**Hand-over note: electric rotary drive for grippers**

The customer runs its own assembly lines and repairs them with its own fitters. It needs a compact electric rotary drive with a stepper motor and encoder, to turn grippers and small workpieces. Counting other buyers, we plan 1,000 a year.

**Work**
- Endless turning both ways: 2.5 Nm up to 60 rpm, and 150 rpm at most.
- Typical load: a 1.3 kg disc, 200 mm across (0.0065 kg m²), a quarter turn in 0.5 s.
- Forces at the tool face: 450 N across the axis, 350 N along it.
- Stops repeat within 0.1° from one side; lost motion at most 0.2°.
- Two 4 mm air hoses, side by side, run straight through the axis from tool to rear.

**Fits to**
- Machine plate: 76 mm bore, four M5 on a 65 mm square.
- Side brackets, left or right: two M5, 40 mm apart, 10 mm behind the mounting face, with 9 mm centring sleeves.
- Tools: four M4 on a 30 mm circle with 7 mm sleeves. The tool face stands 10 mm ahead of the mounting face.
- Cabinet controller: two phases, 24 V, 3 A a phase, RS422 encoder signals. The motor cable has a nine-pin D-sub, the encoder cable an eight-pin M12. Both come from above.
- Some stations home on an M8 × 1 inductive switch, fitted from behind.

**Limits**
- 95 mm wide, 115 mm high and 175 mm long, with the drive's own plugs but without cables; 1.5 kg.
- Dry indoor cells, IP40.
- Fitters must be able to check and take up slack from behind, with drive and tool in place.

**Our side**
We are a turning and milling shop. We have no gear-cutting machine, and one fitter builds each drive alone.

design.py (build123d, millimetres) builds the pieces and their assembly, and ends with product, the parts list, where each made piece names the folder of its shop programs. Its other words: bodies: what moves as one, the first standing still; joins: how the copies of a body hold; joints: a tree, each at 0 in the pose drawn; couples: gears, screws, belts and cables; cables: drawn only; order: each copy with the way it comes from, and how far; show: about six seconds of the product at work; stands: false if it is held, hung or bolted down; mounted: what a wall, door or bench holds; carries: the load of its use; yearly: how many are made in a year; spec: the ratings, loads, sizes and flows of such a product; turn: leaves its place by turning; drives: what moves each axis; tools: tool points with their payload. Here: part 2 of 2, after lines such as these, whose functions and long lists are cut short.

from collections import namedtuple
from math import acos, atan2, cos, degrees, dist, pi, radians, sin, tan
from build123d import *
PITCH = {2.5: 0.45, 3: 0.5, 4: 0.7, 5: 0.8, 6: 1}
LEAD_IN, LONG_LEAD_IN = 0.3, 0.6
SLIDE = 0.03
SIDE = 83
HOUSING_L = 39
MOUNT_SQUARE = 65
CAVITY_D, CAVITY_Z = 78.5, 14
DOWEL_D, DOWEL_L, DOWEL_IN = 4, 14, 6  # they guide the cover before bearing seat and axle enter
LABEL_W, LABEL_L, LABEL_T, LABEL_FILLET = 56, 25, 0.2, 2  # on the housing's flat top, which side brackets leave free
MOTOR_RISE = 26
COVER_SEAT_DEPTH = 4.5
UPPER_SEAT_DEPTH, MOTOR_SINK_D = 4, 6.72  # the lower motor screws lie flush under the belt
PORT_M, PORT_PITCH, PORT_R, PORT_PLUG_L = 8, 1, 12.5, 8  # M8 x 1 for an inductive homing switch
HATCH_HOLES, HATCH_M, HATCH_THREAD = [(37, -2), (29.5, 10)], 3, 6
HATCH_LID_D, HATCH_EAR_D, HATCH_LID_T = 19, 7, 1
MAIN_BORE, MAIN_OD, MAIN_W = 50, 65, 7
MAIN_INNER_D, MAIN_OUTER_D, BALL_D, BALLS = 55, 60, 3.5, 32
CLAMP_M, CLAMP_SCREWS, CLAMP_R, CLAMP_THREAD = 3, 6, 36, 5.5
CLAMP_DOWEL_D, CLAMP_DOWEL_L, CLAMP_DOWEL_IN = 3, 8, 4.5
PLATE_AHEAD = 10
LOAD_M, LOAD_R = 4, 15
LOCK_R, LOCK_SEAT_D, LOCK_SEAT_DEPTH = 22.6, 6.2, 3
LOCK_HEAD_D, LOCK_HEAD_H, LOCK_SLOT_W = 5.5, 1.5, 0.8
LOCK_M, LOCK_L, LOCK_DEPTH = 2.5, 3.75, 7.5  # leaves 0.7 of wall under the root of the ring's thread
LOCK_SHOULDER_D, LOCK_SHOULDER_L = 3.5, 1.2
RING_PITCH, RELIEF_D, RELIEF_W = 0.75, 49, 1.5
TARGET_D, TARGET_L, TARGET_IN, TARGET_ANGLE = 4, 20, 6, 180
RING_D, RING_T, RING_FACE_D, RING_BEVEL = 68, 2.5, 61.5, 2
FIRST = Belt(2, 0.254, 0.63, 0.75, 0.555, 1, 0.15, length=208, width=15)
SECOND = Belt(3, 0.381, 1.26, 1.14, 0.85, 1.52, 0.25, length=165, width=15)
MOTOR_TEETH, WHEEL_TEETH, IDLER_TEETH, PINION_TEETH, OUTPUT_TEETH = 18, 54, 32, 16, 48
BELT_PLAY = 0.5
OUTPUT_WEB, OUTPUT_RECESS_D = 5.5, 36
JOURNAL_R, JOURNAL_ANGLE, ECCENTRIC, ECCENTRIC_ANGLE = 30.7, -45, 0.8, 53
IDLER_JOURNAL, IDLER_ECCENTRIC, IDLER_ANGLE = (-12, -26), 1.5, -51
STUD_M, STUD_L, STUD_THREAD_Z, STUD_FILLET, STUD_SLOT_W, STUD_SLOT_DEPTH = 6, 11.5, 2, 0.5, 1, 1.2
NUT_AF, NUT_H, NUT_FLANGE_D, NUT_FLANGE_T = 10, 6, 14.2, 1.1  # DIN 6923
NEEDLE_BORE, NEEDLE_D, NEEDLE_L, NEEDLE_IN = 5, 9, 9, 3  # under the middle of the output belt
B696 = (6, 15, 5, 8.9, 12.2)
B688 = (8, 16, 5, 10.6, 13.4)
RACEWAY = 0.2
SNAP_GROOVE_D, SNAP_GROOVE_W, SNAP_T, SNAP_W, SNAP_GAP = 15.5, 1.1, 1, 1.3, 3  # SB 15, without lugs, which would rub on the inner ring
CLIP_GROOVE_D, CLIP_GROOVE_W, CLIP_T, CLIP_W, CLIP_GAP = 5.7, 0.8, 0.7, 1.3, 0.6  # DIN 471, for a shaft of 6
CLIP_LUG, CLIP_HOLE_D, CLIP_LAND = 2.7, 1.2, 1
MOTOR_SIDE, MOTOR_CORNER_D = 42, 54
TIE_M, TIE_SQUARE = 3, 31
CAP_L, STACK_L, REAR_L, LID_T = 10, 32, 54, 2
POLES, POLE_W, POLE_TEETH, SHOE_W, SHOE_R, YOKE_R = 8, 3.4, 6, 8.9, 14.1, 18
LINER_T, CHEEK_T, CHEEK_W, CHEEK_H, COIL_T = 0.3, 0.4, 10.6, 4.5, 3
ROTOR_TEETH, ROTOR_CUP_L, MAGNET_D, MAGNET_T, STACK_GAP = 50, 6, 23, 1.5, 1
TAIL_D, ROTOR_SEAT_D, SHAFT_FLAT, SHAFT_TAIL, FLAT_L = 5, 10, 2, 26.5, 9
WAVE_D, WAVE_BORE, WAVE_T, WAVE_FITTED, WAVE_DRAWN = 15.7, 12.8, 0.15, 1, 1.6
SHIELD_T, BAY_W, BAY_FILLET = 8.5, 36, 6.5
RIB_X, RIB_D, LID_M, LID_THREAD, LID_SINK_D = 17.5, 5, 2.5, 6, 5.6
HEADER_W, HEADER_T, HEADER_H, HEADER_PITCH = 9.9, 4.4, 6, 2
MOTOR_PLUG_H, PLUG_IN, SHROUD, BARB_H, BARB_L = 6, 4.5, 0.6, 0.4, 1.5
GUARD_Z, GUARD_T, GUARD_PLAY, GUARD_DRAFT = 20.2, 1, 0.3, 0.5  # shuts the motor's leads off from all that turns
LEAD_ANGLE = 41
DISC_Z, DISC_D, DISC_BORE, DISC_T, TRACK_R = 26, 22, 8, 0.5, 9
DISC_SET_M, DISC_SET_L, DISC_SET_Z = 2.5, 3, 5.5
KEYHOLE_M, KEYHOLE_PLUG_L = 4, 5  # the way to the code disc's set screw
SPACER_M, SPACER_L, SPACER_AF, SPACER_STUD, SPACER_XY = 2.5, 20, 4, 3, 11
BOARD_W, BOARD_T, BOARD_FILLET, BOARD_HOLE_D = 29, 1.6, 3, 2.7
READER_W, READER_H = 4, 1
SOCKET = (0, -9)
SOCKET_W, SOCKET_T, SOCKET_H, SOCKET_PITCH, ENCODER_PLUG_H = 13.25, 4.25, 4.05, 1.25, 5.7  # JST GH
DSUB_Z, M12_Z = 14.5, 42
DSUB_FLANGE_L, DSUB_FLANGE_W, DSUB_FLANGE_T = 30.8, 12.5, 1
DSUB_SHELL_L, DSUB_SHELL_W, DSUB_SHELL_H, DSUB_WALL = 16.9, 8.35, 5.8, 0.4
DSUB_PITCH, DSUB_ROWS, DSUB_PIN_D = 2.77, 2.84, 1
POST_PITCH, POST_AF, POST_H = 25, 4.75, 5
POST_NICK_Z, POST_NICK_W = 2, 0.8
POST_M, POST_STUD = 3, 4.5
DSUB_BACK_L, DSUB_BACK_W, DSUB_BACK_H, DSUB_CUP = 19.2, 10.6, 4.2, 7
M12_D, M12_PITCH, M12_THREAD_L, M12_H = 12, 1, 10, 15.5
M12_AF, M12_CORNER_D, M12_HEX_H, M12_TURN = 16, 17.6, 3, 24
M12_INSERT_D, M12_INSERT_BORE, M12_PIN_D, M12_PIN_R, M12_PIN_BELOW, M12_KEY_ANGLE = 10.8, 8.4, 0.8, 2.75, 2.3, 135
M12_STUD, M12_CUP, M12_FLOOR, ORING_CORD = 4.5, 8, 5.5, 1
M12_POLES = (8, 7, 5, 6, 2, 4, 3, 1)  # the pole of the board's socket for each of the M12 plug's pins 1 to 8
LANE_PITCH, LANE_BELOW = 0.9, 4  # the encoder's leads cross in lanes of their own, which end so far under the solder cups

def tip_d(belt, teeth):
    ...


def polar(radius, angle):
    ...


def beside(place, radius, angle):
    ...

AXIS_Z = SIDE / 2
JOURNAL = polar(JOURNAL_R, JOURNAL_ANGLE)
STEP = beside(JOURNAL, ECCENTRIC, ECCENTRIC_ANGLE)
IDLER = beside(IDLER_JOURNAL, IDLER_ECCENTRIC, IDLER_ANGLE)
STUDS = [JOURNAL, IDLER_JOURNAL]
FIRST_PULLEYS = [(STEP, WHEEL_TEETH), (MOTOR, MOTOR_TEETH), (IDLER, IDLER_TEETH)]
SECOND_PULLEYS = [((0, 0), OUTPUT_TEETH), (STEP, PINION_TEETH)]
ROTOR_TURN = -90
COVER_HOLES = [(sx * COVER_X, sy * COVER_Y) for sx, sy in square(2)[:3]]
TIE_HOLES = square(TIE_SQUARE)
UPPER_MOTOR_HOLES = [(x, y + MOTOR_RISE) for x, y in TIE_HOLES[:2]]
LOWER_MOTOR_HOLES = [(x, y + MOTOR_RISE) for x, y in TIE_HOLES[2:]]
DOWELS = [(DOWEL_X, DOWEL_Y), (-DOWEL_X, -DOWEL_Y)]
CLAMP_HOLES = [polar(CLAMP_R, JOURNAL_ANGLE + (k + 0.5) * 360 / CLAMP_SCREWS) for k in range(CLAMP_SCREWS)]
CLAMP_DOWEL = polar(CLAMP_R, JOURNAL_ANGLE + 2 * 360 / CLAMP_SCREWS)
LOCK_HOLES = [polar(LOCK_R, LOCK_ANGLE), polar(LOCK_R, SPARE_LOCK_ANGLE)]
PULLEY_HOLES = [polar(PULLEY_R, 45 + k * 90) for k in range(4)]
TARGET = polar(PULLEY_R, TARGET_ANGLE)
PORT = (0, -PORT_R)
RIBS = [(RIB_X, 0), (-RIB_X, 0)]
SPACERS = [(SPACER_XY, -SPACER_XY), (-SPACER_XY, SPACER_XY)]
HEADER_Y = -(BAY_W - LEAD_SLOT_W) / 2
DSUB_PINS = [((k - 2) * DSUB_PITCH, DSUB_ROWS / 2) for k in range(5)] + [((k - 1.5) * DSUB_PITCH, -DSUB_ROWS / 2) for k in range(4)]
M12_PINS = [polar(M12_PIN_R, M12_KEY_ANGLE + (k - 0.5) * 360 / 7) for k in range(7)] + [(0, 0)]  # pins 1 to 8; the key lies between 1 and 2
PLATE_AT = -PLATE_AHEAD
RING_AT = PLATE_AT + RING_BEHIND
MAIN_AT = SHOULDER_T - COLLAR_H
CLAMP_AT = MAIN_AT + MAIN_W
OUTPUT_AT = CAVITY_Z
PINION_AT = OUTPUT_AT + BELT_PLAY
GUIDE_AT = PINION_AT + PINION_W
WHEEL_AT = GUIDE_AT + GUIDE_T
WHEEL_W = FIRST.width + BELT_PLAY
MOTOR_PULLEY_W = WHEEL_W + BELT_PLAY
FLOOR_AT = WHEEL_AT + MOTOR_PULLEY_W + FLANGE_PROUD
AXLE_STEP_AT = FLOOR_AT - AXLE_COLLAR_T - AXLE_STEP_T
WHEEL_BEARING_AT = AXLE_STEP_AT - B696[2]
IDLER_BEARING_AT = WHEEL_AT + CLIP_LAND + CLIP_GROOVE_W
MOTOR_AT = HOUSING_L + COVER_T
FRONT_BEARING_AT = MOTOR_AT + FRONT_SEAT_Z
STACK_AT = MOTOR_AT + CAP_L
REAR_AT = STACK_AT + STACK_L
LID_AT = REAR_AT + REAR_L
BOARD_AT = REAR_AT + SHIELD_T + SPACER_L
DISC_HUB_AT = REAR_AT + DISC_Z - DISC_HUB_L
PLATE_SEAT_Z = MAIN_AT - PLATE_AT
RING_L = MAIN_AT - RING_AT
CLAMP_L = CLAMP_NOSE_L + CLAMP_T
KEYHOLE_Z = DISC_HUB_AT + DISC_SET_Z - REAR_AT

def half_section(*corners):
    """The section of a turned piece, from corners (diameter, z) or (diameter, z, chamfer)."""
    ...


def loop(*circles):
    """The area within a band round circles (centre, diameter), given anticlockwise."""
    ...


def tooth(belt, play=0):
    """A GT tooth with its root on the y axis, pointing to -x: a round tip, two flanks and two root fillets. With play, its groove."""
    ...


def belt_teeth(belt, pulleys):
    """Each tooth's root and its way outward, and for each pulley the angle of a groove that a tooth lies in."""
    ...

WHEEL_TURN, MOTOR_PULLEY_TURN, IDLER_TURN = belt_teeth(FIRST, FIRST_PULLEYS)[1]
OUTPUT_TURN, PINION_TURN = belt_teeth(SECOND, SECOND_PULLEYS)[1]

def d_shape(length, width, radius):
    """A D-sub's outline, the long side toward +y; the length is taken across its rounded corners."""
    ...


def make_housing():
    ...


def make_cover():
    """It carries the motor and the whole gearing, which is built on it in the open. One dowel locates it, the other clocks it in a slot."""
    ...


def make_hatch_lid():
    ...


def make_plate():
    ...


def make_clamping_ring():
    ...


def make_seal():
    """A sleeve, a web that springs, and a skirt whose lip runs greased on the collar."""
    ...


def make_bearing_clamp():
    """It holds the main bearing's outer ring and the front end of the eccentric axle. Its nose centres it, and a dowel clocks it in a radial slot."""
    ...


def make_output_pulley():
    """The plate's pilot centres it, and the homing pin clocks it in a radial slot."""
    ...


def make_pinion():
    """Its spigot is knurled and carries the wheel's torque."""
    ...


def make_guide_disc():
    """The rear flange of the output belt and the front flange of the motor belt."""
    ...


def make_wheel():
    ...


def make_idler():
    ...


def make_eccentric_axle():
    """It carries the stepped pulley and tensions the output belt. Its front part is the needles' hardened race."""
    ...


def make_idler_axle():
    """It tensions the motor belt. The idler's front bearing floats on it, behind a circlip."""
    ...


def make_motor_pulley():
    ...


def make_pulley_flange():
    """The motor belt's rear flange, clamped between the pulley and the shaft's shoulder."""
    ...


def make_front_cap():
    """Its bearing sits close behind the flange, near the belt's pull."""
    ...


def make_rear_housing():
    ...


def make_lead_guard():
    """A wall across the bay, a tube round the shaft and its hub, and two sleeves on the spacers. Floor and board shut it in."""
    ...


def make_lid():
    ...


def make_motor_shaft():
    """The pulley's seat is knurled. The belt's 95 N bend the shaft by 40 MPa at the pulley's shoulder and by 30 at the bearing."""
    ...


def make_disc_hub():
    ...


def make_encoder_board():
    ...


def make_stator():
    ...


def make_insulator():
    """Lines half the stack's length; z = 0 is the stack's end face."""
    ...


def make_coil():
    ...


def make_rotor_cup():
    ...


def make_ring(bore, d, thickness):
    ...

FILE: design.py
# Bought: bearings, belts, springs and seals
def make_inner_ring(bore, od, width, inner_d, outer_d):
    with BuildPart() as ring:
        revolve(half_section((bore, 0, LEAD_IN), (inner_d, 0), (inner_d, width), (bore, width, LEAD_IN)), Axis.Z)
        with Locations((0, 0, width / 2)):
            Torus((bore + od) / 4, (bore + od) / 4 - inner_d / 2 + RACEWAY, mode=Mode.SUBTRACT)
    return ring.part


def make_outer_ring(bore, od, width, inner_d, outer_d):
    """With the room of its balls and shields."""
    shield, back = inner_d + 0.06, 0.3
    with BuildPart() as ring:
        revolve(half_section((outer_d, 0), (od, 0, LEAD_IN), (od, width, LEAD_IN), (outer_d, width), (outer_d, width - back),
                             (shield, width - back), (shield, back), (outer_d, back)), Axis.Z)
        with Locations((0, 0, width / 2)):
            Torus((bore + od) / 4, (bore + od) / 4 - shield / 2 + RACEWAY)
    return ring.part


def make_main_inner_ring():
    """With its balls."""
    with BuildPart() as ring:
        revolve(half_section((MAIN_BORE, 0, LEAD_IN), (MAIN_INNER_D, 0), (MAIN_INNER_D, MAIN_W), (MAIN_BORE, MAIN_W, LEAD_IN)), Axis.Z)
        with Locations((0, 0, MAIN_W / 2)):
            with PolarLocations((MAIN_BORE + MAIN_OD) / 4, BALLS):
                Sphere(BALL_D / 2)
    return ring.part


def make_main_outer_ring():
    with BuildPart() as ring:
        revolve(half_section((MAIN_OUTER_D, 0), (MAIN_OD, 0, LEAD_IN), (MAIN_OD, MAIN_W, LEAD_IN), (MAIN_OUTER_D, MAIN_W)), Axis.Z)
        with Locations((0, 0, MAIN_W / 2)):
            Torus((MAIN_BORE + MAIN_OD) / 4, BALL_D / 2 + SLIDE, mode=Mode.SUBTRACT)
    return ring.part


def make_belt(kind, pulleys):
    inside, outside = (loop(*[(centre, tip_d(kind, count) + 2 * t) for centre, count in pulleys]) for t in (0, kind.back))
    shape = tooth(kind)
    with BuildPart() as belt:
        with BuildSketch():
            add(outside)
            add(inside, mode=Mode.SUBTRACT)
            with Locations(*[Location(place, angle) for place, angle in belt_teeth(kind, pulleys)[0]]):
                add(shape)
        extrude(amount=kind.width)
    return belt.part


def make_needle_bearing():
    # The drawn cup with the room of its needles
    with BuildPart() as cup:
        revolve(half_section((NEEDLE_BORE + SLIDE, 0), (NEEDLE_D, 0, LEAD_IN), (NEEDLE_D, NEEDLE_L, LEAD_IN), (NEEDLE_BORE + SLIDE, NEEDLE_L)), Axis.Z)
    return cup.part


def make_wave_washer():
    """At its free height; fitted, it preloads both motor bearings."""
    rise = (WAVE_DRAWN - WAVE_T) / 2
    rims = [Edge.make_spline([Vector(*polar(d / 2, a), rise * (1 + cos(radians(3 * a)))) for a in range(0, 360, 15)], periodic=True)
            for d in (WAVE_BORE, WAVE_D)]
    with BuildPart() as washer:
        extrude(Face.make_surface_from_curves(*rims), WAVE_T, dir=(0, 0, 1))
    return washer.part


def make_o_ring():
    with BuildPart() as ring:
        Torus((M12_D + ORING_CORD) / 2, ORING_CORD / 2)
    return ring.part


# Bought: plugs. z = 0 is the face they stand on
def make_dsub_shell():
    with BuildPart() as shell:
        with BuildSketch():
            RectangleRounded(DSUB_FLANGE_L, DSUB_FLANGE_W, 1)
            with GridLocations(POST_PITCH, 0, 2, 1):
                Circle(1.55, mode=Mode.SUBTRACT)
        extrude(amount=DSUB_FLANGE_T)
        extrude(d_shape(DSUB_SHELL_L + 2 * DSUB_WALL, DSUB_SHELL_W + 2 * DSUB_WALL, 2.5 + DSUB_WALL), DSUB_FLANGE_T + DSUB_SHELL_H)
        fillet(shell.faces().filter_by(Axis.Z).sort_by(Axis.Z)[1].inner_wires().sort_by(SortBy.LENGTH)[-1].edges(), DSUB_WALL)
        extrude(d_shape(DSUB_BACK_L, DSUB_BACK_W, 3), -DSUB_BACK_H)
        extrude(d_shape(DSUB_SHELL_L, DSUB_SHELL_W, 2.5), DSUB_CUP, both=True, mode=Mode.SUBTRACT)
    return shell.part


def make_dsub_insert():
    with BuildPart() as insert:
        extrude(Plane.XY.offset(-DSUB_BACK_H) * d_shape(DSUB_SHELL_L, DSUB_SHELL_W, 2.5), DSUB_BACK_H + DSUB_FLANGE_T)
        with Locations(*DSUB_PINS):
            Hole(DSUB_PIN_D / 2)
    return insert.part


def make_contact(d, below, above):
    with BuildPart() as contact:
        with Locations((0, 0, -below)):
            Cylinder(d / 2, below + above, align=(Align.CENTER, Align.CENTER, Align.MIN))
        fillet(contact.edges().sort_by(Axis.Z)[-1], 0.4 * d)
    return contact.part


def make_m12_body():
    hexagon, crest, groove = M12_HEX_H, M12_D - 0.1, 0.78 * ORING_CORD
    turns = [corner for k in range(M12_THREAD_L) for corner in
             ((crest - M12_PITCH, hexagon + k * M12_PITCH), (crest, hexagon + (k + 0.4) * M12_PITCH), (crest, hexagon + (k + 0.6) * M12_PITCH))]
    top = hexagon + M12_THREAD_L
    with BuildPart() as body:
        revolve(half_section((M12_INSERT_D - 1, -M12_STUD), (M12_D, -M12_STUD, LEAD_IN), (M12_D, groove), (M12_D + 2.6 * ORING_CORD, groove),
                             (M12_D + 2.6 * ORING_CORD, 0), (M12_CORNER_D, 0), (M12_CORNER_D, hexagon, LEAD_IN), (M12_D + 0.6, hexagon),
                             (M12_D, hexagon - LEAD_IN), *turns, (crest - M12_PITCH, top), (M12_INSERT_D - 1, top)), Axis.Z)
        with BuildSketch(Plane.XY.offset(-M12_STUD)):
            RegularPolygon(M12_AF / 2, 6, major_radius=False, rotation=M12_TURN)
        extrude(amount=M12_STUD + top, mode=Mode.INTERSECT)
    return body.part


def make_m12_insert():
    top = M12_HEX_H + M12_THREAD_L
    with BuildPart() as insert:
        revolve(half_section((0, -M12_STUD), (M12_INSERT_D - 1, -M12_STUD), (M12_INSERT_D - 1, top), (M12_INSERT_D, top), (M12_INSERT_D, M12_H, LEAD_IN),
                             (M12_INSERT_BORE, M12_H), (M12_INSERT_BORE, M12_FLOOR), (0, M12_FLOOR)), Axis.Z)
        with BuildSketch(Plane.XY.offset(M12_FLOOR)):
            with Locations(polar(M12_INSERT_BORE / 2, M12_KEY_ANGLE)):
                Circle(0.6)
        extrude(amount=M12_H - M12_FLOOR - 1)
        with Locations(*M12_PINS):
            Hole(M12_PIN_D / 2)
    return insert.part


def make_socket(width, thickness, height, depth):
    """A shrouded header with a keyway in one long wall and the latch's window in the other."""
    with BuildPart() as socket:
        Box(width, thickness, height, align=(Align.CENTER, Align.CENTER, Align.MIN))
        with BuildSketch(Plane.XY.offset(height)):
            Rectangle(width - 2 * SHROUD, thickness - 2 * SHROUD)
            Rectangle(width / 3, thickness / 2, align=(Align.CENTER, Align.MIN))
        extrude(amount=-depth, mode=Mode.SUBTRACT)
        with Locations((0, 0, height - depth)):
            Box(width / 3, thickness, BARB_L, align=(Align.CENTER, Align.MAX, Align.MIN), mode=Mode.SUBTRACT)
    return socket.part


def make_plug(width, thickness, height):
    side = SHROUD + SLIDE - thickness / 2
    with BuildPart() as plug:
        with BuildSketch():
            Rectangle(width - 2 * (SHROUD + SLIDE), -2 * side)
            Rectangle(width / 3 - 2 * SLIDE, thickness / 2, align=(Align.CENTER, Align.MIN))
        extrude(amount=height)
        with BuildSketch(Plane.YZ):
            Polygon((side, 0), (side, BARB_L), (side - BARB_H, BARB_L), align=None)
        extrude(amount=width / 8, both=True)
    return plug.part


def make_reader():
    with BuildPart() as reader:
        Box(READER_W, READER_W, READER_H, align=(Align.CENTER, Align.CENTER, Align.MAX))
    return reader.part


# Bought: label and fasteners
def make_label():
    with BuildPart() as label:
        with BuildSketch():
            RectangleRounded(LABEL_W, LABEL_L, LABEL_FILLET)
        extrude(amount=LABEL_T)
    return label.part


def hex_socket(across, z):
    with BuildSketch(Plane.XY.offset(z)) as socket:
        RegularPolygon(across / 2, 6, major_radius=False)
    return socket.sketch


def make_cap_screw(m, length):
    head, key = {2.5: (4.5, 2), 3: (5.5, 2.5), 4: (7, 3)}[m]
    with BuildPart() as screw:
        revolve(half_section((0, -length), (m, -length, 0.12 * m), (m, 0), (head, 0), (head, m, 0.09 * m), (0, m)), Axis.Z)
        extrude(hex_socket(key, m), -0.55 * m, mode=Mode.SUBTRACT)
    return screw.part


def make_countersunk_screw(m, length, head):
    with BuildPart() as screw:
        revolve(half_section((0, -length), (m, -length, 0.1 * m), (m, (m - head) / 2), (head, 0), (0, 0)), Axis.Z)
        extrude(hex_socket(0.6 * m, 0), -0.44 * m, mode=Mode.SUBTRACT)
    return screw.part


def make_locking_screw():
    head = LOCK_SHOULDER_L + LOCK_HEAD_H
    with BuildPart() as screw:
        revolve(half_section((0, -LOCK_L), (LOCK_M, -LOCK_L, 0.12 * LOCK_M), (LOCK_M, 0), (LOCK_SHOULDER_D, 0), (LOCK_SHOULDER_D, LOCK_SHOULDER_L),
                             (LOCK_HEAD_D, LOCK_SHOULDER_L), (LOCK_HEAD_D, head, 0.15), (0, head)), Axis.Z)
        with Locations((0, 0, head)):
            Box(LOCK_SLOT_W, LOCK_HEAD_D, LOCK_HEAD_H, mode=Mode.SUBTRACT)
    return screw.part


def make_flange_nut():
    corner = NUT_AF / cos(radians(30))
    with BuildPart() as nut:
        revolve(half_section((STUD_M, 0), (corner + 0.1, 0), (corner + 0.1, NUT_H, (corner - NUT_AF) / 2.5), (STUD_M, NUT_H)), Axis.Z)
        extrude(hex_socket(NUT_AF, 0), NUT_H, mode=Mode.INTERSECT)
        revolve(half_section((STUD_M, 0), (NUT_FLANGE_D, 0), (NUT_FLANGE_D, NUT_FLANGE_T), (NUT_AF - 1, 2 * NUT_FLANGE_T), (STUD_M, 2 * NUT_FLANGE_T)), Axis.Z)
    return nut.part


def make_set_screw(m, length):
    with BuildPart() as screw:
        revolve(half_section((0, -length), (m, -length, 0.12 * m), (m, 0), (0, 0)), Axis.Z)
        extrude(hex_socket(m / 2, 0), -0.39 * length, mode=Mode.SUBTRACT)
    return screw.part


def make_dowel(d, length):
    with BuildPart() as dowel:
        revolve(half_section((0, 0), (d, 0, 0.1 * d), (d, length, 0.1 * d), (0, length)), Axis.Z)
    return dowel.part


def make_snap_ring():
    """As it lies in its groove."""
    with BuildPart() as ring:
        add(make_ring(SNAP_GROOVE_D - 2 * SNAP_W, SNAP_GROOVE_D, SNAP_T))
        Box(SNAP_GAP, SNAP_GROOVE_D, 2 * SNAP_T, align=(Align.CENTER, Align.MIN, Align.CENTER), mode=Mode.SUBTRACT)
    return ring.part


def make_circlip():
    radius = CLIP_GROOVE_D / 2 + CLIP_W
    lugs = [polar(radius, degrees(acos(way * CLIP_LUG / 2 / radius))) for way in (1, -1)]
    with BuildPart() as clip:
        with BuildSketch():
            Circle(radius)
            with Locations(*lugs):
                Circle(CLIP_LUG / 2)
                Circle(CLIP_HOLE_D / 2, mode=Mode.SUBTRACT)
            Circle(CLIP_GROOVE_D / 2, mode=Mode.SUBTRACT)
            Rectangle(CLIP_GAP, 2 * radius, align=(Align.CENTER, Align.MIN), mode=Mode.SUBTRACT)
        extrude(amount=CLIP_T)
    return clip.part


def make_hex_post(across, height, m, stud, socket_d, socket_depth, nick=0):
    corner = across / cos(radians(30))
    with BuildPart() as post:
        revolve(half_section((0, -stud), (m, -stud, 0.12 * m), (m, 0), (corner + 0.1, 0), (corner + 0.1, height, (corner - across) / 2),
                             (socket_d, height), (socket_d, height - socket_depth), (0, height - socket_depth)), Axis.Z)
        extrude(hex_socket(across, -stud), stud + height, mode=Mode.INTERSECT)
        if nick:
            revolve(half_section((across + 0.1, nick), (corner + 0.1, nick - POST_NICK_W / 2), (corner + 0.1, nick + POST_NICK_W / 2)), Axis.Z, mode=Mode.SUBTRACT)
    return post.part


# Placing
TURNED_OVER = Rot(X=180)
UPWARD = Rot(X=-90)


def at(station, place=(0, 0), turn=0):
    """A place as seen from behind, at a station along the axis."""
    return Plane((-place[0], station, AXIS_Z + place[1]), x_dir=(-1, 0, 0), z_dir=(0, 1, 0)).location * Rot(Z=turn)


def in_motor(station, place=(0, 0), turn=0):
    return at(station, (place[0], place[1] + MOTOR_RISE), turn)


def on_rotor(station):
    return in_motor(station, turn=ROTOR_TURN)


def on_top(z, place=(0, 0), height=0):
    """A place on the rear housing's top face."""
    return Pos(place[0], REAR_AT + z + place[1], AXIS_Z + MOTOR_RISE + MOTOR_SIDE / 2 + height)


def point(location):
    return [round(v, 3) for v in location.position]


ROTOR_STACK_L = 2 * ROTOR_CUP_L + MAGNET_T
ROTOR_STACKS = [STACK_AT + (STACK_L - STACK_GAP) / 2 - ROTOR_STACK_L, STACK_AT + (STACK_L + STACK_GAP) / 2]
HALF_TOOTH = 180 / ROTOR_TEETH
MOTOR_PLUG_AT = REAR_AT + CHEEK_H + HEADER_H - PLUG_IN
SOCKET_DEPTH = SOCKET_H - 1
ENCODER_PLUG_AT = BOARD_AT + BOARD_T + SOCKET_H - SOCKET_DEPTH

if __name__ == "__main__":
    dowel, clamp_screw, screw_m4x12, screw_m4x16 = make_dowel(DOWEL_D, DOWEL_L), make_cap_screw(3, 8), make_cap_screw(4, 12), make_cap_screw(4, 16)
    screw_m3x12, screw_m3x6, tie_screw = make_cap_screw(3, 12), make_cap_screw(3, 6), make_cap_screw(3, 45)
    flush_screw, nut = make_countersunk_screw(TIE_M, 8, MOTOR_SINK_D), make_flange_nut()
    axle_inner, axle_outer = make_inner_ring(*B696), make_outer_ring(*B696)
    board_screw, lid_screw = make_cap_screw(2.5, 5), make_countersunk_screw(LID_M, 6, LID_SINK_D)
    coil, insulator, rotor_cup, magnet = make_coil(), make_insulator(), make_rotor_cup(), make_ring(ROTOR_SEAT_D + 0.1, MAGNET_D, MAGNET_T)
    motor_inner, motor_outer = make_inner_ring(*B688), make_outer_ring(*B688)
    spacer = make_hex_post(SPACER_AF, SPACER_L, SPACER_M, SPACER_STUD, SPACER_M, 6)
    post = make_hex_post(POST_AF, POST_H, POST_M, POST_STUD, 2.8, 4, POST_NICK_Z)
    dsub_pin = make_contact(DSUB_PIN_D, DSUB_CUP, DSUB_FLANGE_T + DSUB_SHELL_H - 0.5)
    m12_pin = make_contact(M12_PIN_D, M12_CUP, M12_H - M12_PIN_BELOW)
    assembly = Compound(children=[
        at(0) * make_housing(),  # Housing-1
        Pos(0, HOUSING_L / 2, SIDE) * make_label(),  # Warning label-1
        at(HOUSING_L) * make_cover(),  # Cover-1
        *[at(HOUSING_L - DOWEL_IN, p) * dowel for p in DOWELS],  # Cover dowel
        *[at(MOTOR_AT - COVER_SEAT_DEPTH, p) * screw_m4x16 for p in COVER_HOLES],  # Cover screw
        at(MOTOR_AT, PORT) * make_set_screw(PORT_M, PORT_PLUG_L),  # Port plug-1
        at(MOTOR_AT) * make_hatch_lid(),  # Hatch lid-1
        *[at(MOTOR_AT + HATCH_LID_T, p) * screw_m3x6 for p in HATCH_HOLES],  # Hatch screw
        at(PLATE_AT) * make_plate(),  # Plate-1
        at(RING_AT) * make_clamping_ring(),  # Clamping ring-1
        at(RING_AT + RING_T) * make_seal(),  # Seal-1
        at(PLATE_AT + LOCK_SEAT_DEPTH, LOCK_HOLES[0]) * TURNED_OVER * make_locking_screw(),  # Locking screw-1
        at(MAIN_AT) * make_main_inner_ring(),  # Main bearing inner-1
        at(MAIN_AT) * make_main_outer_ring(),  # Main bearing outer-1
        at(CLAMP_AT) * make_bearing_clamp(),  # Bearing clamp-1
        at(CAVITY_Z - CLAMP_DOWEL_IN, CLAMP_DOWEL) * make_dowel(CLAMP_DOWEL_D, CLAMP_DOWEL_L),  # Clamp dowel-1
        *[at(CLAMP_AT + CLAMP_L, p) * clamp_screw for p in CLAMP_HOLES],  # Clamp screw
        at(OUTPUT_AT) * make_output_pulley(),  # Output pulley-1
        *[at(OUTPUT_AT + OUTPUT_WEB, p) * screw_m4x12 for p in PULLEY_HOLES],  # Pulley screw
        at(OUTPUT_AT - TARGET_IN, TARGET) * make_dowel(TARGET_D, TARGET_L),  # Homing pin-1
        at(PINION_AT) * make_belt(SECOND, SECOND_PULLEYS),  # Output belt-1
        at(FLOOR_AT, JOURNAL, ECCENTRIC_ANGLE) * make_eccentric_axle(),  # Eccentric axle-1
        at(PINION_AT + NEEDLE_IN, STEP) * make_needle_bearing(),  # Needle bearing-1
        at(PINION_AT, STEP, PINION_TURN) * make_pinion(),  # Pinion-1
        at(GUIDE_AT, STEP) * make_guide_disc(),  # Guide disc-1
        at(WHEEL_AT, STEP, WHEEL_TURN) * make_wheel(),  # Wheel-1
        at(WHEEL_BEARING_AT, STEP) * axle_inner,  # Wheel bearing inner-1
        at(WHEEL_BEARING_AT, STEP) * axle_outer,  # Wheel bearing outer-1
        at(AXLE_STEP_AT, STEP) * make_snap_ring(),  # Wheel snap ring-1
        at(FLOOR_AT, IDLER_JOURNAL, IDLER_ANGLE) * make_idler_axle(),  # Idler axle-1
        at(WHEEL_AT, IDLER, IDLER_TURN) * make_idler(),  # Idler-1
        *[at(s, IDLER) * axle_inner for s in (IDLER_BEARING_AT, WHEEL_BEARING_AT)],  # Idler bearing inner
        *[at(s, IDLER) * axle_outer for s in (IDLER_BEARING_AT, WHEEL_BEARING_AT)],  # Idler bearing outer
        at(IDLER_BEARING_AT - CLIP_T, IDLER) * make_circlip(),  # Idler circlip-1
        *[at(MOTOR_AT, p) * nut for p in STUDS],  # Axle nut
        at(WHEEL_AT + BELT_PLAY) * make_belt(FIRST, FIRST_PULLEYS),  # Motor belt-1
        in_motor(WHEEL_AT, turn=MOTOR_PULLEY_TURN) * make_motor_pulley(),  # Motor pulley-1
        in_motor(WHEEL_AT + MOTOR_PULLEY_W) * make_pulley_flange(),  # Pulley flange-1
        *[at(HOUSING_L + UPPER_SEAT_DEPTH, p) * TURNED_OVER * screw_m3x12 for p in UPPER_MOTOR_HOLES],  # Upper motor screw
        *[at(FLOOR_AT, p) * TURNED_OVER * flush_screw for p in LOWER_MOTOR_HOLES],  # Lower motor screw
        in_motor(MOTOR_AT) * make_front_cap(),  # Front cap-1
        in_motor(STACK_AT) * make_stator(),  # Stator-1
        *[in_motor(STACK_AT) * TURNED_OVER * insulator, in_motor(REAR_AT) * insulator],  # Insulator
        *[in_motor(STACK_AT + STACK_L / 2, turn=k * 360 / POLES) * coil for k in range(POLES)],  # Coil
        in_motor(REAR_AT + CHEEK_H, (0, HEADER_Y)) * make_socket(HEADER_W, HEADER_T, HEADER_H, PLUG_IN),  # Motor socket-1
        in_motor(MOTOR_PLUG_AT, (0, HEADER_Y)) * make_plug(HEADER_W, HEADER_T, MOTOR_PLUG_H),  # Motor plug-1
        on_rotor(WHEEL_AT) * make_motor_shaft(),  # Motor shaft-1
        *[on_rotor(s + k * (ROTOR_CUP_L + MAGNET_T)) * Rot(Z=(n + k) % 2 * HALF_TOOTH) * rotor_cup for n, s in enumerate(ROTOR_STACKS) for k in (0, 1)],  # Rotor cup
        *[on_rotor(s + ROTOR_CUP_L) * magnet for s in ROTOR_STACKS],  # Rotor magnet
        *[in_motor(s) * motor_inner for s in (FRONT_BEARING_AT, REAR_AT)],  # Motor bearing inner
        *[in_motor(s) * motor_outer for s in (FRONT_BEARING_AT, REAR_AT)],  # Motor bearing outer
        in_motor(REAR_AT + B688[2] + (WAVE_FITTED - WAVE_DRAWN) / 2) * make_wave_washer(),  # Wave washer-1
        in_motor(REAR_AT) * make_rear_housing(),  # Rear housing-1
        *[in_motor(REAR_AT + SHIELD_T, p) * tie_screw for p in TIE_HOLES],  # Tie screw
        in_motor(REAR_AT + GUARD_Z) * make_lead_guard(),  # Lead guard-1
        in_motor(REAR_AT + KEYHOLE_Z, (MOTOR_SIDE / 2, 0)) * Rot(Y=90) * make_set_screw(KEYHOLE_M, KEYHOLE_PLUG_L),  # Keyhole plug-1
        on_rotor(DISC_HUB_AT) * make_disc_hub(),  # Disc hub-1
        on_rotor(REAR_AT + DISC_Z) * make_ring(DISC_BORE, DISC_D, DISC_T),  # Code disc-1
        on_rotor(DISC_HUB_AT + DISC_SET_Z) * UPWARD * Pos(Z=SHAFT_FLAT + DISC_SET_L) * make_set_screw(DISC_SET_M, DISC_SET_L),  # Disc set screw-1
        *[in_motor(REAR_AT + SHIELD_T, p) * spacer for p in SPACERS],  # Board spacer
        in_motor(BOARD_AT) * make_encoder_board(),  # Encoder board-1
        in_motor(BOARD_AT, (TRACK_R, 0)) * make_reader(),  # Encoder reader-1
        in_motor(BOARD_AT + BOARD_T, SOCKET) * make_socket(SOCKET_W, SOCKET_T, SOCKET_H, SOCKET_DEPTH),  # Encoder socket-1
        in_motor(ENCODER_PLUG_AT, SOCKET) * make_plug(SOCKET_W, SOCKET_T, ENCODER_PLUG_H),  # Encoder plug-1
        *[in_motor(BOARD_AT + BOARD_T, p) * board_screw for p in SPACERS],  # Board screw
        on_top(DSUB_Z) * make_dsub_shell(),  # D-sub shell-1
        on_top(DSUB_Z) * make_dsub_insert(),  # D-sub insert-1

        *[on_top(DSUB_Z, p) * dsub_pin for p in DSUB_PINS],  # D-sub pin
        *[on_top(DSUB_Z, (way * POST_PITCH / 2, 0), DSUB_FLANGE_T) * Rot(Z=30) * post for way in (-1, 1)],  # Screw post
        on_top(M12_Z) * make_m12_body(),  # M12 body-1
        on_top(M12_Z) * make_m12_insert(),  # M12 insert-1
        *[on_top(M12_Z, p) * m12_pin for p in M12_PINS],  # M12 pin
        on_top(M12_Z, height=0.39 * ORING_CORD) * make_o_ring(),  # O-ring-1
        in_motor(LID_AT) * make_lid(),  # Lid-1
        *[in_motor(LID_AT + LID_T, p) * lid_screw for p in RIBS],  # Lid screw
    ])


def made(folder, material, finish, **more):
    return {"folder": folder, "material": material, "finish": finish, **more}


def bought(name, material, finish, grams, **more):
    return {"bought": name, "material": material, "finish": finish, "grams": grams, **more}


def thread(male, d, pitch, start, end):
    return {"male": male, "d": d, "pitch": pitch, "from": [0, 0, start], "to": [0, 0, end]}


def copies(name, count):
    return [f"{name}-{k + 1}" for k in range(count)]


def put(names, way, travel):
    return {"put": [names] if isinstance(names, str) else names, "from": way, "travel": travel}


def motor_lead(k, colour):
    """From the stator's plug, half round the lead guard's tube, to D-sub pin k + 1. The four lie side by side."""
    pole, cup = ((1.5 - k) * HEADER_PITCH, HEADER_Y), point(on_top(DSUB_Z, DSUB_PINS[k], -DSUB_CUP))
    start, level = MOTOR_PLUG_AT + MOTOR_PLUG_H, cup[1]
    radius = pole[0] * cos(radians(LEAD_ANGLE)) - HEADER_Y * sin(radians(LEAD_ANGLE))
    course = [(beside(pole, level - start, 90 - LEAD_ANGLE), -LEAD_ANGLE), *[(polar(radius, a), a) for a in (0, LEAD_ANGLE - 8 * (1.5 - k))]]
    return {"d": 1.2, "finish": f"{colour} plastic", "through": [
        ["frame", point(in_motor(start, pole)), BACK],
        *[["frame", point(in_motor(level, place)), [sin(radians(a)), 0, cos(radians(a))]] for place, a in course], ["frame", cup, UP]]}


def encoder_lead(k, colour):
    """From the board's plug to pin k + 1 of the M12 plug."""
    x, cup = (M12_POLES[k] - 4.5) * SOCKET_PITCH, point(on_top(M12_Z, M12_PINS[k], -M12_CUP))
    lane = REAR_AT + M12_Z + (sum(y < M12_PINS[k][1] for _, y in M12_PINS) - 3) * LANE_PITCH
    start, z = ENCODER_PLUG_AT + ENCODER_PLUG_H, AXIS_Z + MOTOR_RISE + SOCKET[1]
    return {"d": 0.8, "finish": f"{colour} plastic", "through": [
        ["frame", [x, start, z], BACK], ["frame", [x, lane, z + lane - start], UP], ["frame", [cup[0], lane, cup[2] - LANE_BELOW], UP], ["frame", cup, UP]]}


def rings(name, k=1):
    return [f"{name} inner-{k}", f"{name} outer-{k}"]


BACK, FRONT, UP, LEFT = [0, 1, 0], [0, -1, 0], [0, 0, 1], [-1, 0, 0]
ALLOY, STAINLESS, GREY = "aluminium 6061-T6", "stainless steel 304", "#c6c6c6 paint"
STATOR = "frameless hybrid stepper motor 42 mm, wound stator, 2 phases, 1.8 deg, 24 V 3 A, 0.5 Nm"
ROTOR = "frameless hybrid stepper motor 42 mm, magnet rotor, 50 teeth"
MAIN = "four-point ball bearing 50x65x7, play-free"
DSUB = "D-sub plug DE-9 male, solder cups, 5 A"
M12 = "M12 panel plug, male, 8 pins, A-coded, 30 V 2 A"
STUD_THREAD = thread(True, STUD_M, PITCH[STUD_M], STUD_THREAD_Z, STUD_L)
PLATE_FACE = [0, PLATE_AT, AXIS_Z]
STATOR_PARTS = ["Stator-1", *copies("Insulator", 2), *copies("Coil", POLES), "Motor socket-1"]
ROTOR_PARTS = [*copies("Rotor cup", 4), *copies("Rotor magnet", 2)]

product = {
    "name": "Electric rotary drive, size 25, with stepper motor and encoder",
    "yearly": 1000,
    "pieces": {
        "Housing": made("housing", "aluminium 6063-T6", "#ececec anodised aluminium"),
        "Cover": made("cover", ALLOY, "#bdbdbd matt anodised aluminium"),
        "Plate": made("plate", ALLOY, "#dcdcdc anodised aluminium", threads=[thread(True, MAIN_BORE, RING_PITCH, 0, PLATE_SEAT_Z - RELIEF_W)]),
        "Clamping ring": made("clamping_ring", ALLOY, "#dcdcdc anodised aluminium", threads=[thread(False, MAIN_BORE, RING_PITCH, 0, RING_L)]),
        "Seal": made("seal", "rubber NBR", "black rubber"),
        "Bearing clamp": made("bearing_clamp", ALLOY, "anodised aluminium"),
        "Output pulley": made("output_pulley", ALLOY, "anodised aluminium"),
        "Pinion": made("pinion", ALLOY, "anodised aluminium"),
        "Guide disc": made("guide_disc", STAINLESS, "stainless steel"),
        "Wheel": made("wheel", ALLOY, "anodised aluminium"),
        "Eccentric axle": made("eccentric_axle", "case-hardening steel 16MnCr5", "blackened steel", threads=[STUD_THREAD]),
        "Idler": made("idler", ALLOY, "anodised aluminium"),
        "Idler axle": made("idler_axle", "alloy steel 42CrMo4", "blackened steel", threads=[STUD_THREAD]),
        "Motor pulley": made("motor_pulley", ALLOY, "anodised aluminium"),
        "Pulley flange": made("pulley_flange", STAINLESS, "stainless steel"),
        "Hatch lid": made("hatch_lid", STAINLESS, "stainless steel"),
        "Front cap": made("front_cap", ALLOY, GREY),
        "Rear housing": made("rear_housing", ALLOY, GREY),
        "Lid": made("lid", ALLOY, GREY),
        "Motor shaft": made("motor_shaft", "stainless steel 303", "stainless steel"),
        "Disc hub": made("disc_hub", ALLOY, "anodised aluminium"),
        "Lead guard": made("lead_guard", "PBT-GF30", "black plastic"),
        "Encoder board": made("encoder_board", "FR4", "green plastic"),
        "Stator": bought(STATOR, "steel", GREY, 180),  # a stack of electrical steel laminations
        "Insulator": bought(STATOR, "PA6", "white plastic", 3),
        "Coil": bought(STATOR, "copper", "copper", 4.5),
        "Motor socket": bought(STATOR, "PA6", "white plastic", 0.4),
        "Rotor cup": bought(ROTOR, "steel", "steel", 20),
        "Rotor magnet": bought(ROTOR, "steel", "nickel", 4),
        "Main bearing inner": bought(MAIN, "steel", "steel", 25),
        "Main bearing outer": bought(MAIN, "steel", "steel", 25),
        "Needle bearing": bought("drawn cup needle bearing HK 0509 5x9x9, greased", "steel", "steel", 2),
        "Wheel bearing inner": {"bought": "BEARING 696"},
        "Wheel bearing outer": {"bought": "BEARING 696"},
        "Idler bearing inner": {"bought": "BEARING 696"},
        "Idler bearing outer": {"bought": "BEARING 696"},
        "Wheel snap ring": bought("snap ring SB 15 for bores, 15x1.3x1", "spring steel", "blackened steel", 0.4, flexible=True),
        "Idler circlip": bought("circlip DIN 471 6x0.7", "spring steel", "blackened steel", 0.1, flexible=True),
        "Motor bearing inner": {"bought": "BEARING 688"},
        "Motor bearing outer": {"bought": "BEARING 688"},
        "Wave washer": bought("wave spring washer for a 16 mm bearing bore", "spring steel", "blackened steel", 0.1, flexible=True),
        "Motor belt": bought("toothed belt 208-2GT-15, polychloroprene with glass cord", "rubber CR", "black rubber", 4.1),
        "Output belt": bought("toothed belt 165-3GT-15, polychloroprene with glass cord", "rubber CR", "black rubber", 6.2),
        "Code disc": bought("reflective code disc 22 mm, 500 lines and index", "glass", "chrome", 0.4),
        "Encoder reader": bought("reflective optical encoder chip, 3 channels, 5 V, -40 to 115 C", "PC", "black plastic", 0.1),
        "Encoder socket": bought("JST GH header BM08B-GHS-TBT, 8 poles, 1 A", "PA6", "white plastic", 0.3),
        "Encoder plug": bought("JST GH plug GHR-08V-S, 8 poles, 1 A", "PA6", "white plastic", 0.2),
        "Motor plug": bought("keyed crimp plug, 4 poles, 2 mm pitch, 4.5 A", "PA6", "white plastic", 0.3),
        "D-sub shell": bought(DSUB, "steel", "nickel", 3.5, inside="black plastic"),
        "D-sub insert": bought(DSUB, "PBT-GF30", "black plastic", 1),
        "D-sub pin": bought(DSUB, "brass", "gold", 0.1),
        "Screw post": bought("D-sub screw post 4-40 UNC, M3 stud", "brass", "nickel", 0.8, threads=[thread(True, POST_M, PITCH[POST_M], 0, -POST_STUD)]),
        "M12 body": bought(M12, "brass", "nickel", 9, threads=[thread(True, M12_D, M12_PITCH, 0, -M12_STUD)]),
        "M12 insert": bought(M12, "PA6", "black plastic", 1.3),
        "M12 pin": bought(M12, "brass", "gold", 0.1),
        "O-ring": {"bought": "ORING 12x1"},
        "Board spacer": bought("hex spacer M2.5x20, male-female", "brass", "brass", 2, threads=[
            thread(True, SPACER_M, PITCH[SPACER_M], 0, -SPACER_STUD), thread(False, SPACER_M, PITCH[SPACER_M], SPACER_L, SPACER_L - 6)]),
        "Locking screw": bought("slotted shoulder screw DIN 923 M2.5x1.2", "stainless steel", "stainless steel", 0.5, threads=[thread(True, LOCK_M, PITCH[LOCK_M], 0, -LOCK_L)]),
        "Port plug": bought("screw plug M8x1x8, hexagon socket", "steel", "zinc steel", 2.6, threads=[thread(True, PORT_M, PORT_PITCH, 0, -PORT_PLUG_L)]),
        "Cover dowel": {"bought": "ISO2338 4x14"},
        "Clamp dowel": {"bought": "ISO2338 3x8"},
        "Homing pin": {"bought": "ISO2338 4x20"},
        "Cover screw": {"bought": "ISO4762 M4x16"},
        "Clamp screw": {"bought": "ISO4762 M3x8"},
        "Pulley screw": {"bought": "ISO4762 M4x12"},
        "Upper motor screw": {"bought": "ISO4762 M3x12", "finish": "zinc steel"},
        "Lower motor screw": {"bought": "ISO10642 M3x8"},
        "Hatch screw": {"bought": "ISO4762 M3x6"},
        "Tie screw": {"bought": "ISO4762 M3x45"},
        "Board screw": {"bought": "ISO4762 M2.5x5"},
        "Lid screw": {"bought": "ISO10642 M2.5x6"},
        "Axle nut": bought("hexagon flange nut DIN 6923 M6, class 8", "steel", "zinc steel", 3.3, threads=[thread(False, STUD_M, PITCH[STUD_M], 0, NUT_H)]),
        "Keyhole plug": {"bought": "ISO4026 M4x5"},
        "Disc set screw": {"bought": "ISO4026 M2.5x3"},
        "Warning label": bought("printed self-adhesive label 56x25 mm: no brake, guard the tool, lower or prop the load before reaching in", "PC", "yellow plastic", 0.3),
    },
    "bodies": {
        "frame": ["Housing-1"],
        "plate": ["Plate-1", "Clamping ring-1", "Seal-1", "Locking screw-1", "Main bearing inner-1", "Output pulley-1", *copies("Pulley screw", 4), "Homing pin-1"],
        "stepped pulley": ["Pinion-1", "Needle bearing-1", "Guide disc-1", "Wheel-1", "Wheel bearing outer-1", "Wheel snap ring-1"],
        "idler": ["Idler-1", *copies("Idler bearing outer", 2)],
        "rotor": ["Motor shaft-1", *ROTOR_PARTS, *copies("Motor bearing inner", 2), "Motor pulley-1", "Pulley flange-1",
                  "Disc hub-1", "Code disc-1", "Disc set screw-1"],
    },
    "joins": [
        *[[d, "Housing-1", "press"] for d in (*copies("Cover dowel", 2), "Clamp dowel-1")],
        ["Homing pin-1", "Plate-1", "press"],
        ["Seal-1", "Clamping ring-1", "press"],  # stretched onto its seat by hand
        ["Needle bearing-1", "Pinion-1", "press"],
        ["Pinion-1", "Wheel-1", "press"],
        ["Wheel bearing outer-1", "Wheel-1", "press"],
        ["Wheel bearing inner-1", "Eccentric axle-1", "press"],
        *[[c, "Idler-1", "press"] for c in copies("Idler bearing outer", 2)],
        ["Idler bearing inner-2", "Idler axle-1", "press"],
        *[[c, "Motor shaft-1", "press"] for c in (*copies("Rotor cup", 4), *copies("Motor bearing inner", 2), "Motor pulley-1")],
        ["Code disc-1", "Disc hub-1", "glue"],
        ["Warning label-1", "Housing-1", "glue"],
        ["Encoder reader-1", "Encoder board-1", "solder"],
        ["Encoder socket-1", "Encoder board-1", "solder"],
        ["M12 insert-1", "M12 body-1", "press"],
        ["Encoder plug-1", "Encoder socket-1", "snap"],
        ["Motor plug-1", "Motor socket-1", "snap"],
    ],
    # The two eccentric axles are locked by their nuts, and count as frame
    "joints": [
        {"name": "turn", "type": "hinge", "on": "frame", "moves": "plate", "at": point(at(MAIN_AT + MAIN_W / 2)), "axis": BACK},
        {"name": "stepped pulley", "type": "hinge", "on": "frame", "moves": "stepped pulley", "at": point(at(GUIDE_AT, STEP)), "axis": BACK},
        {"name": "idler", "type": "hinge", "on": "frame", "moves": "idler", "at": point(at(WHEEL_AT + WHEEL_W / 2, IDLER)), "axis": BACK},
        {"name": "rotor", "type": "hinge", "on": "frame", "moves": "rotor", "at": point(in_motor(STACK_AT + STACK_L / 2)), "axis": BACK},
    ],
    "couples": [
        {"follows": "stepped pulley", "drive": "turn", "between": ["Pinion-1", "Output pulley-1"], "belt": "Output belt-1", "ratio": OUTPUT_TEETH / PINION_TEETH},
        {"follows": "rotor", "drive": "stepped pulley", "between": ["Motor pulley-1", "Wheel-1"], "belt": "Motor belt-1", "ratio": WHEEL_TEETH / MOTOR_TEETH},
        {"follows": "idler", "drive": "stepped pulley", "between": ["Idler-1", "Wheel-1"], "belt": "Motor belt-1", "ratio": WHEEL_TEETH / IDLER_TEETH},
    ],
    "drives": [{"joint": "turn", "by": ["Stator-1", "Rotor cup-1"], "rated": 2.5, "peak": 4, "speed": 900, "brake": False}],
    # The rated load is a disc 200 mm across, of 0.0065 kg m2
    "tools": [{"on": "Plate-1", "at": PLATE_FACE, "payload_kg": 1.3}],
    # Motor rail: 24 V, 3 A a phase, from the external stepper controller, whose stop circuit cuts it.
    #   Phases A and B: D-sub pins 1 to 4 (5 A), four AWG 22 leads, motor plug (4.5 A), stator. There is no brake; pins 5 to 9 are free.
    # Encoder rail: 5 V, 0.15 A, from the same controller.
    #   Reader (to 115 C) and RS422 line driver (to 125 C; the bay reaches about 85 C): M12 plug (5 V, ground, and the pairs A, B, N), eight AWG 28 leads, encoder plug, board.
    #   M12 pins, as the controller's encoder cable has them: 1 A, 2 A/, 3 B, 4 B/, 5 ground, 6 N, 7 N/, 8 +5 V
    # The cable shields are bonded through the plug shells. Nothing electric crosses the joint.
    "cables": [*[motor_lead(k, c) for k, c in enumerate(("black", "green", "red", "blue"))],
               *[encoder_lead(k, c) for k, c in enumerate(("white", "brown", "green", "yellow", "grey", "orange", "blue", "red"))]],
    # Every screw, nut, post and spacer and the M12 plug's stud go in with threadlocker. The clamp screws take 0.6 Nm, the clamping ring 10 Nm.
    # The motor's leads are soldered to the D-sub on the bench. Their plug goes through its window and is plugged in while the bay is empty.
    # The eccentric axle is pressed into the wheel's bearing while a sleeve, through the wheel's bore, backs the inner ring.
    # The cover lies on its back, and both belts go on in the open with both eccentrics backed off and their nuts snug. A rod through
    # the hollow shaft keeps the plate upright while the housing comes down over it; no belt is moved then.
    # Tensioning, from behind, with the drive closed: turn the axle by its slot until the output belt, plucked through the hatch, sounds
    # 920 Hz (90 N), then the idler's axle until the motor belt sounds 460 Hz (42 N). Each nut takes 4 Nm from a ring spanner while the slot is held.
    "order": [
        {"group": "rotor", "steps": [
            {"put": ["Motor shaft-1"]}, put(ROTOR_PARTS, BACK, 62), put(rings("Motor bearing", 1), FRONT, 30), put(rings("Motor bearing", 2), BACK, 30)]},
        {"group": "code wheel", "steps": [{"put": ["Disc hub-1"]}, put("Code disc-1", BACK, 5)]},
        {"group": "board", "steps": [{"put": ["Encoder board-1"]}, put("Encoder reader-1", FRONT, 5), put("Encoder socket-1", BACK, 5)]},
        {"group": "M12 plug", "steps": [{"put": ["M12 body-1", "M12 insert-1", *copies("M12 pin", 8)]}, put("O-ring-1", [0, 0, -1], 12)]},
        {"group": "motor", "steps": [
            {"put": ["Front cap-1"]}, put("@rotor", BACK, 35), put(STATOR_PARTS, BACK, 67), put("Wave washer-1", BACK, 27),
            put("Rear housing-1", BACK, 32), put(copies("Tie screw", 4), BACK, 95), put("Pulley flange-1", FRONT, 20), put("Motor pulley-1", FRONT, 20),
            put(copies("Board spacer", 2), BACK, 55), put(["D-sub shell-1", "D-sub insert-1", *copies("D-sub pin", 9)], UP, 12),
            put(copies("Screw post", 2), UP, 15), put("Motor plug-1", BACK, 55), put("Lead guard-1", BACK, 50),
            put("@code wheel", BACK, 45), put("Disc set screw-1", LEFT, 25), put("Keyhole plug-1", LEFT, 10),
            put("@M12 plug", UP, 12), put("@board", BACK, 35), put(copies("Board screw", 2), BACK, 35), put("Encoder plug-1", BACK, 30),
            put("Lid-1", BACK, 8), put(copies("Lid screw", 2), BACK, 10)]},
        {"group": "wheel", "steps": [
            {"put": ["Wheel-1"]}, put(rings("Wheel bearing"), BACK, 10), put("Wheel snap ring-1", BACK, 5), put("Eccentric axle-1", BACK, 40)]},
        {"group": "stepped pulley", "steps": [
            {"put": ["Pinion-1"]}, put("Needle bearing-1", FRONT, 15), put("Guide disc-1", BACK, 12), put("@wheel", BACK, 40)]},
        {"group": "idler axle", "steps": [{"put": ["Idler axle-1"]}, put(rings("Idler bearing", 2), FRONT, 18)]},
        {"group": "idler", "steps": [
            {"put": ["Idler-1"]}, put(rings("Idler bearing", 1), FRONT, 8), put("@idler axle", BACK, 20), put("Idler circlip-1", FRONT, 5)]},
        {"group": "plate", "steps": [
            {"put": ["Plate-1"]}, put("Homing pin-1", BACK, 45), put("Output pulley-1", BACK, 38), put(copies("Pulley screw", 4), BACK, 45),
            put("Output belt-1", BACK, 38)]},
        {"group": "gearing", "steps": [
            {"put": ["Cover-1"]}, put("Port plug-1", BACK, 12), put("@motor", BACK, 22),
            put([*copies("Upper motor screw", 2), *copies("Lower motor screw", 2)], FRONT, 25),
            put("@idler", FRONT, 25), put("Axle nut-2", BACK, 12), put("Motor belt-1", FRONT, 18),
            put("@stepped pulley", FRONT, 32), put("Axle nut-1", BACK, 12), put("@plate", FRONT, 42)]},
        {"group": "ring", "steps": [{"put": ["Clamping ring-1"]}, put("Seal-1", BACK, 10)]},
        {"put": ["Housing-1"]}, put([*copies("Cover dowel", 2), "Clamp dowel-1"], BACK, 35), put(rings("Main bearing"), BACK, 50),
        put("Bearing clamp-1", BACK, 50), put(copies("Clamp screw", CLAMP_SCREWS), BACK, 45),
        put("@gearing", BACK, 60), put(copies("Cover screw", 3), BACK, 25), put("@ring", FRONT, 12), put("Locking screw-1", FRONT, 12),
        put("Hatch lid-1", BACK, 5), put(copies("Hatch screw", 2), BACK, 10), put("Warning label-1", UP, 10),
    ],
    "show": [{"move": {"turn": 90}, "seconds": 1}, {"move": {"turn": 180}, "seconds": 1}, {"move": {"turn": 270}, "seconds": 1},
             {"move": {"turn": 360}, "seconds": 1}, {"move": {"turn": 0}, "seconds": 2}],
    "carries": [{"on": ["Plate-1"], "newtons": 450}, {"on": ["Plate-1"], "newtons": 350, "way": BACK}],
    "stands": False,
    "mounted": ["Housing-1"],
    "spec": {
        "size": [SIDE, LID_AT + LID_T + PLATE_AHEAD, AXIS_Z + MOTOR_RISE + MOTOR_SIDE / 2 + M12_H],
        "grams": 1350, "volts": 24, "ip": 40,
        "mates": [["Housing-1", f"holes {MOUNT_SQUARE}"], ["Plate-1", f"PCD {2 * LOAD_R}"], ["Front cap-1", "NEMA 17"]],
        "loads": [{"on": "Plate-1", "newtons": 450, "way": [0, 0, -1], "at": PLATE_FACE}, {"on": "Plate-1", "newtons": 350, "way": BACK, "at": PLATE_FACE},
                  {"joint": "turn", "newton_metres": 2.5}],
    },
}
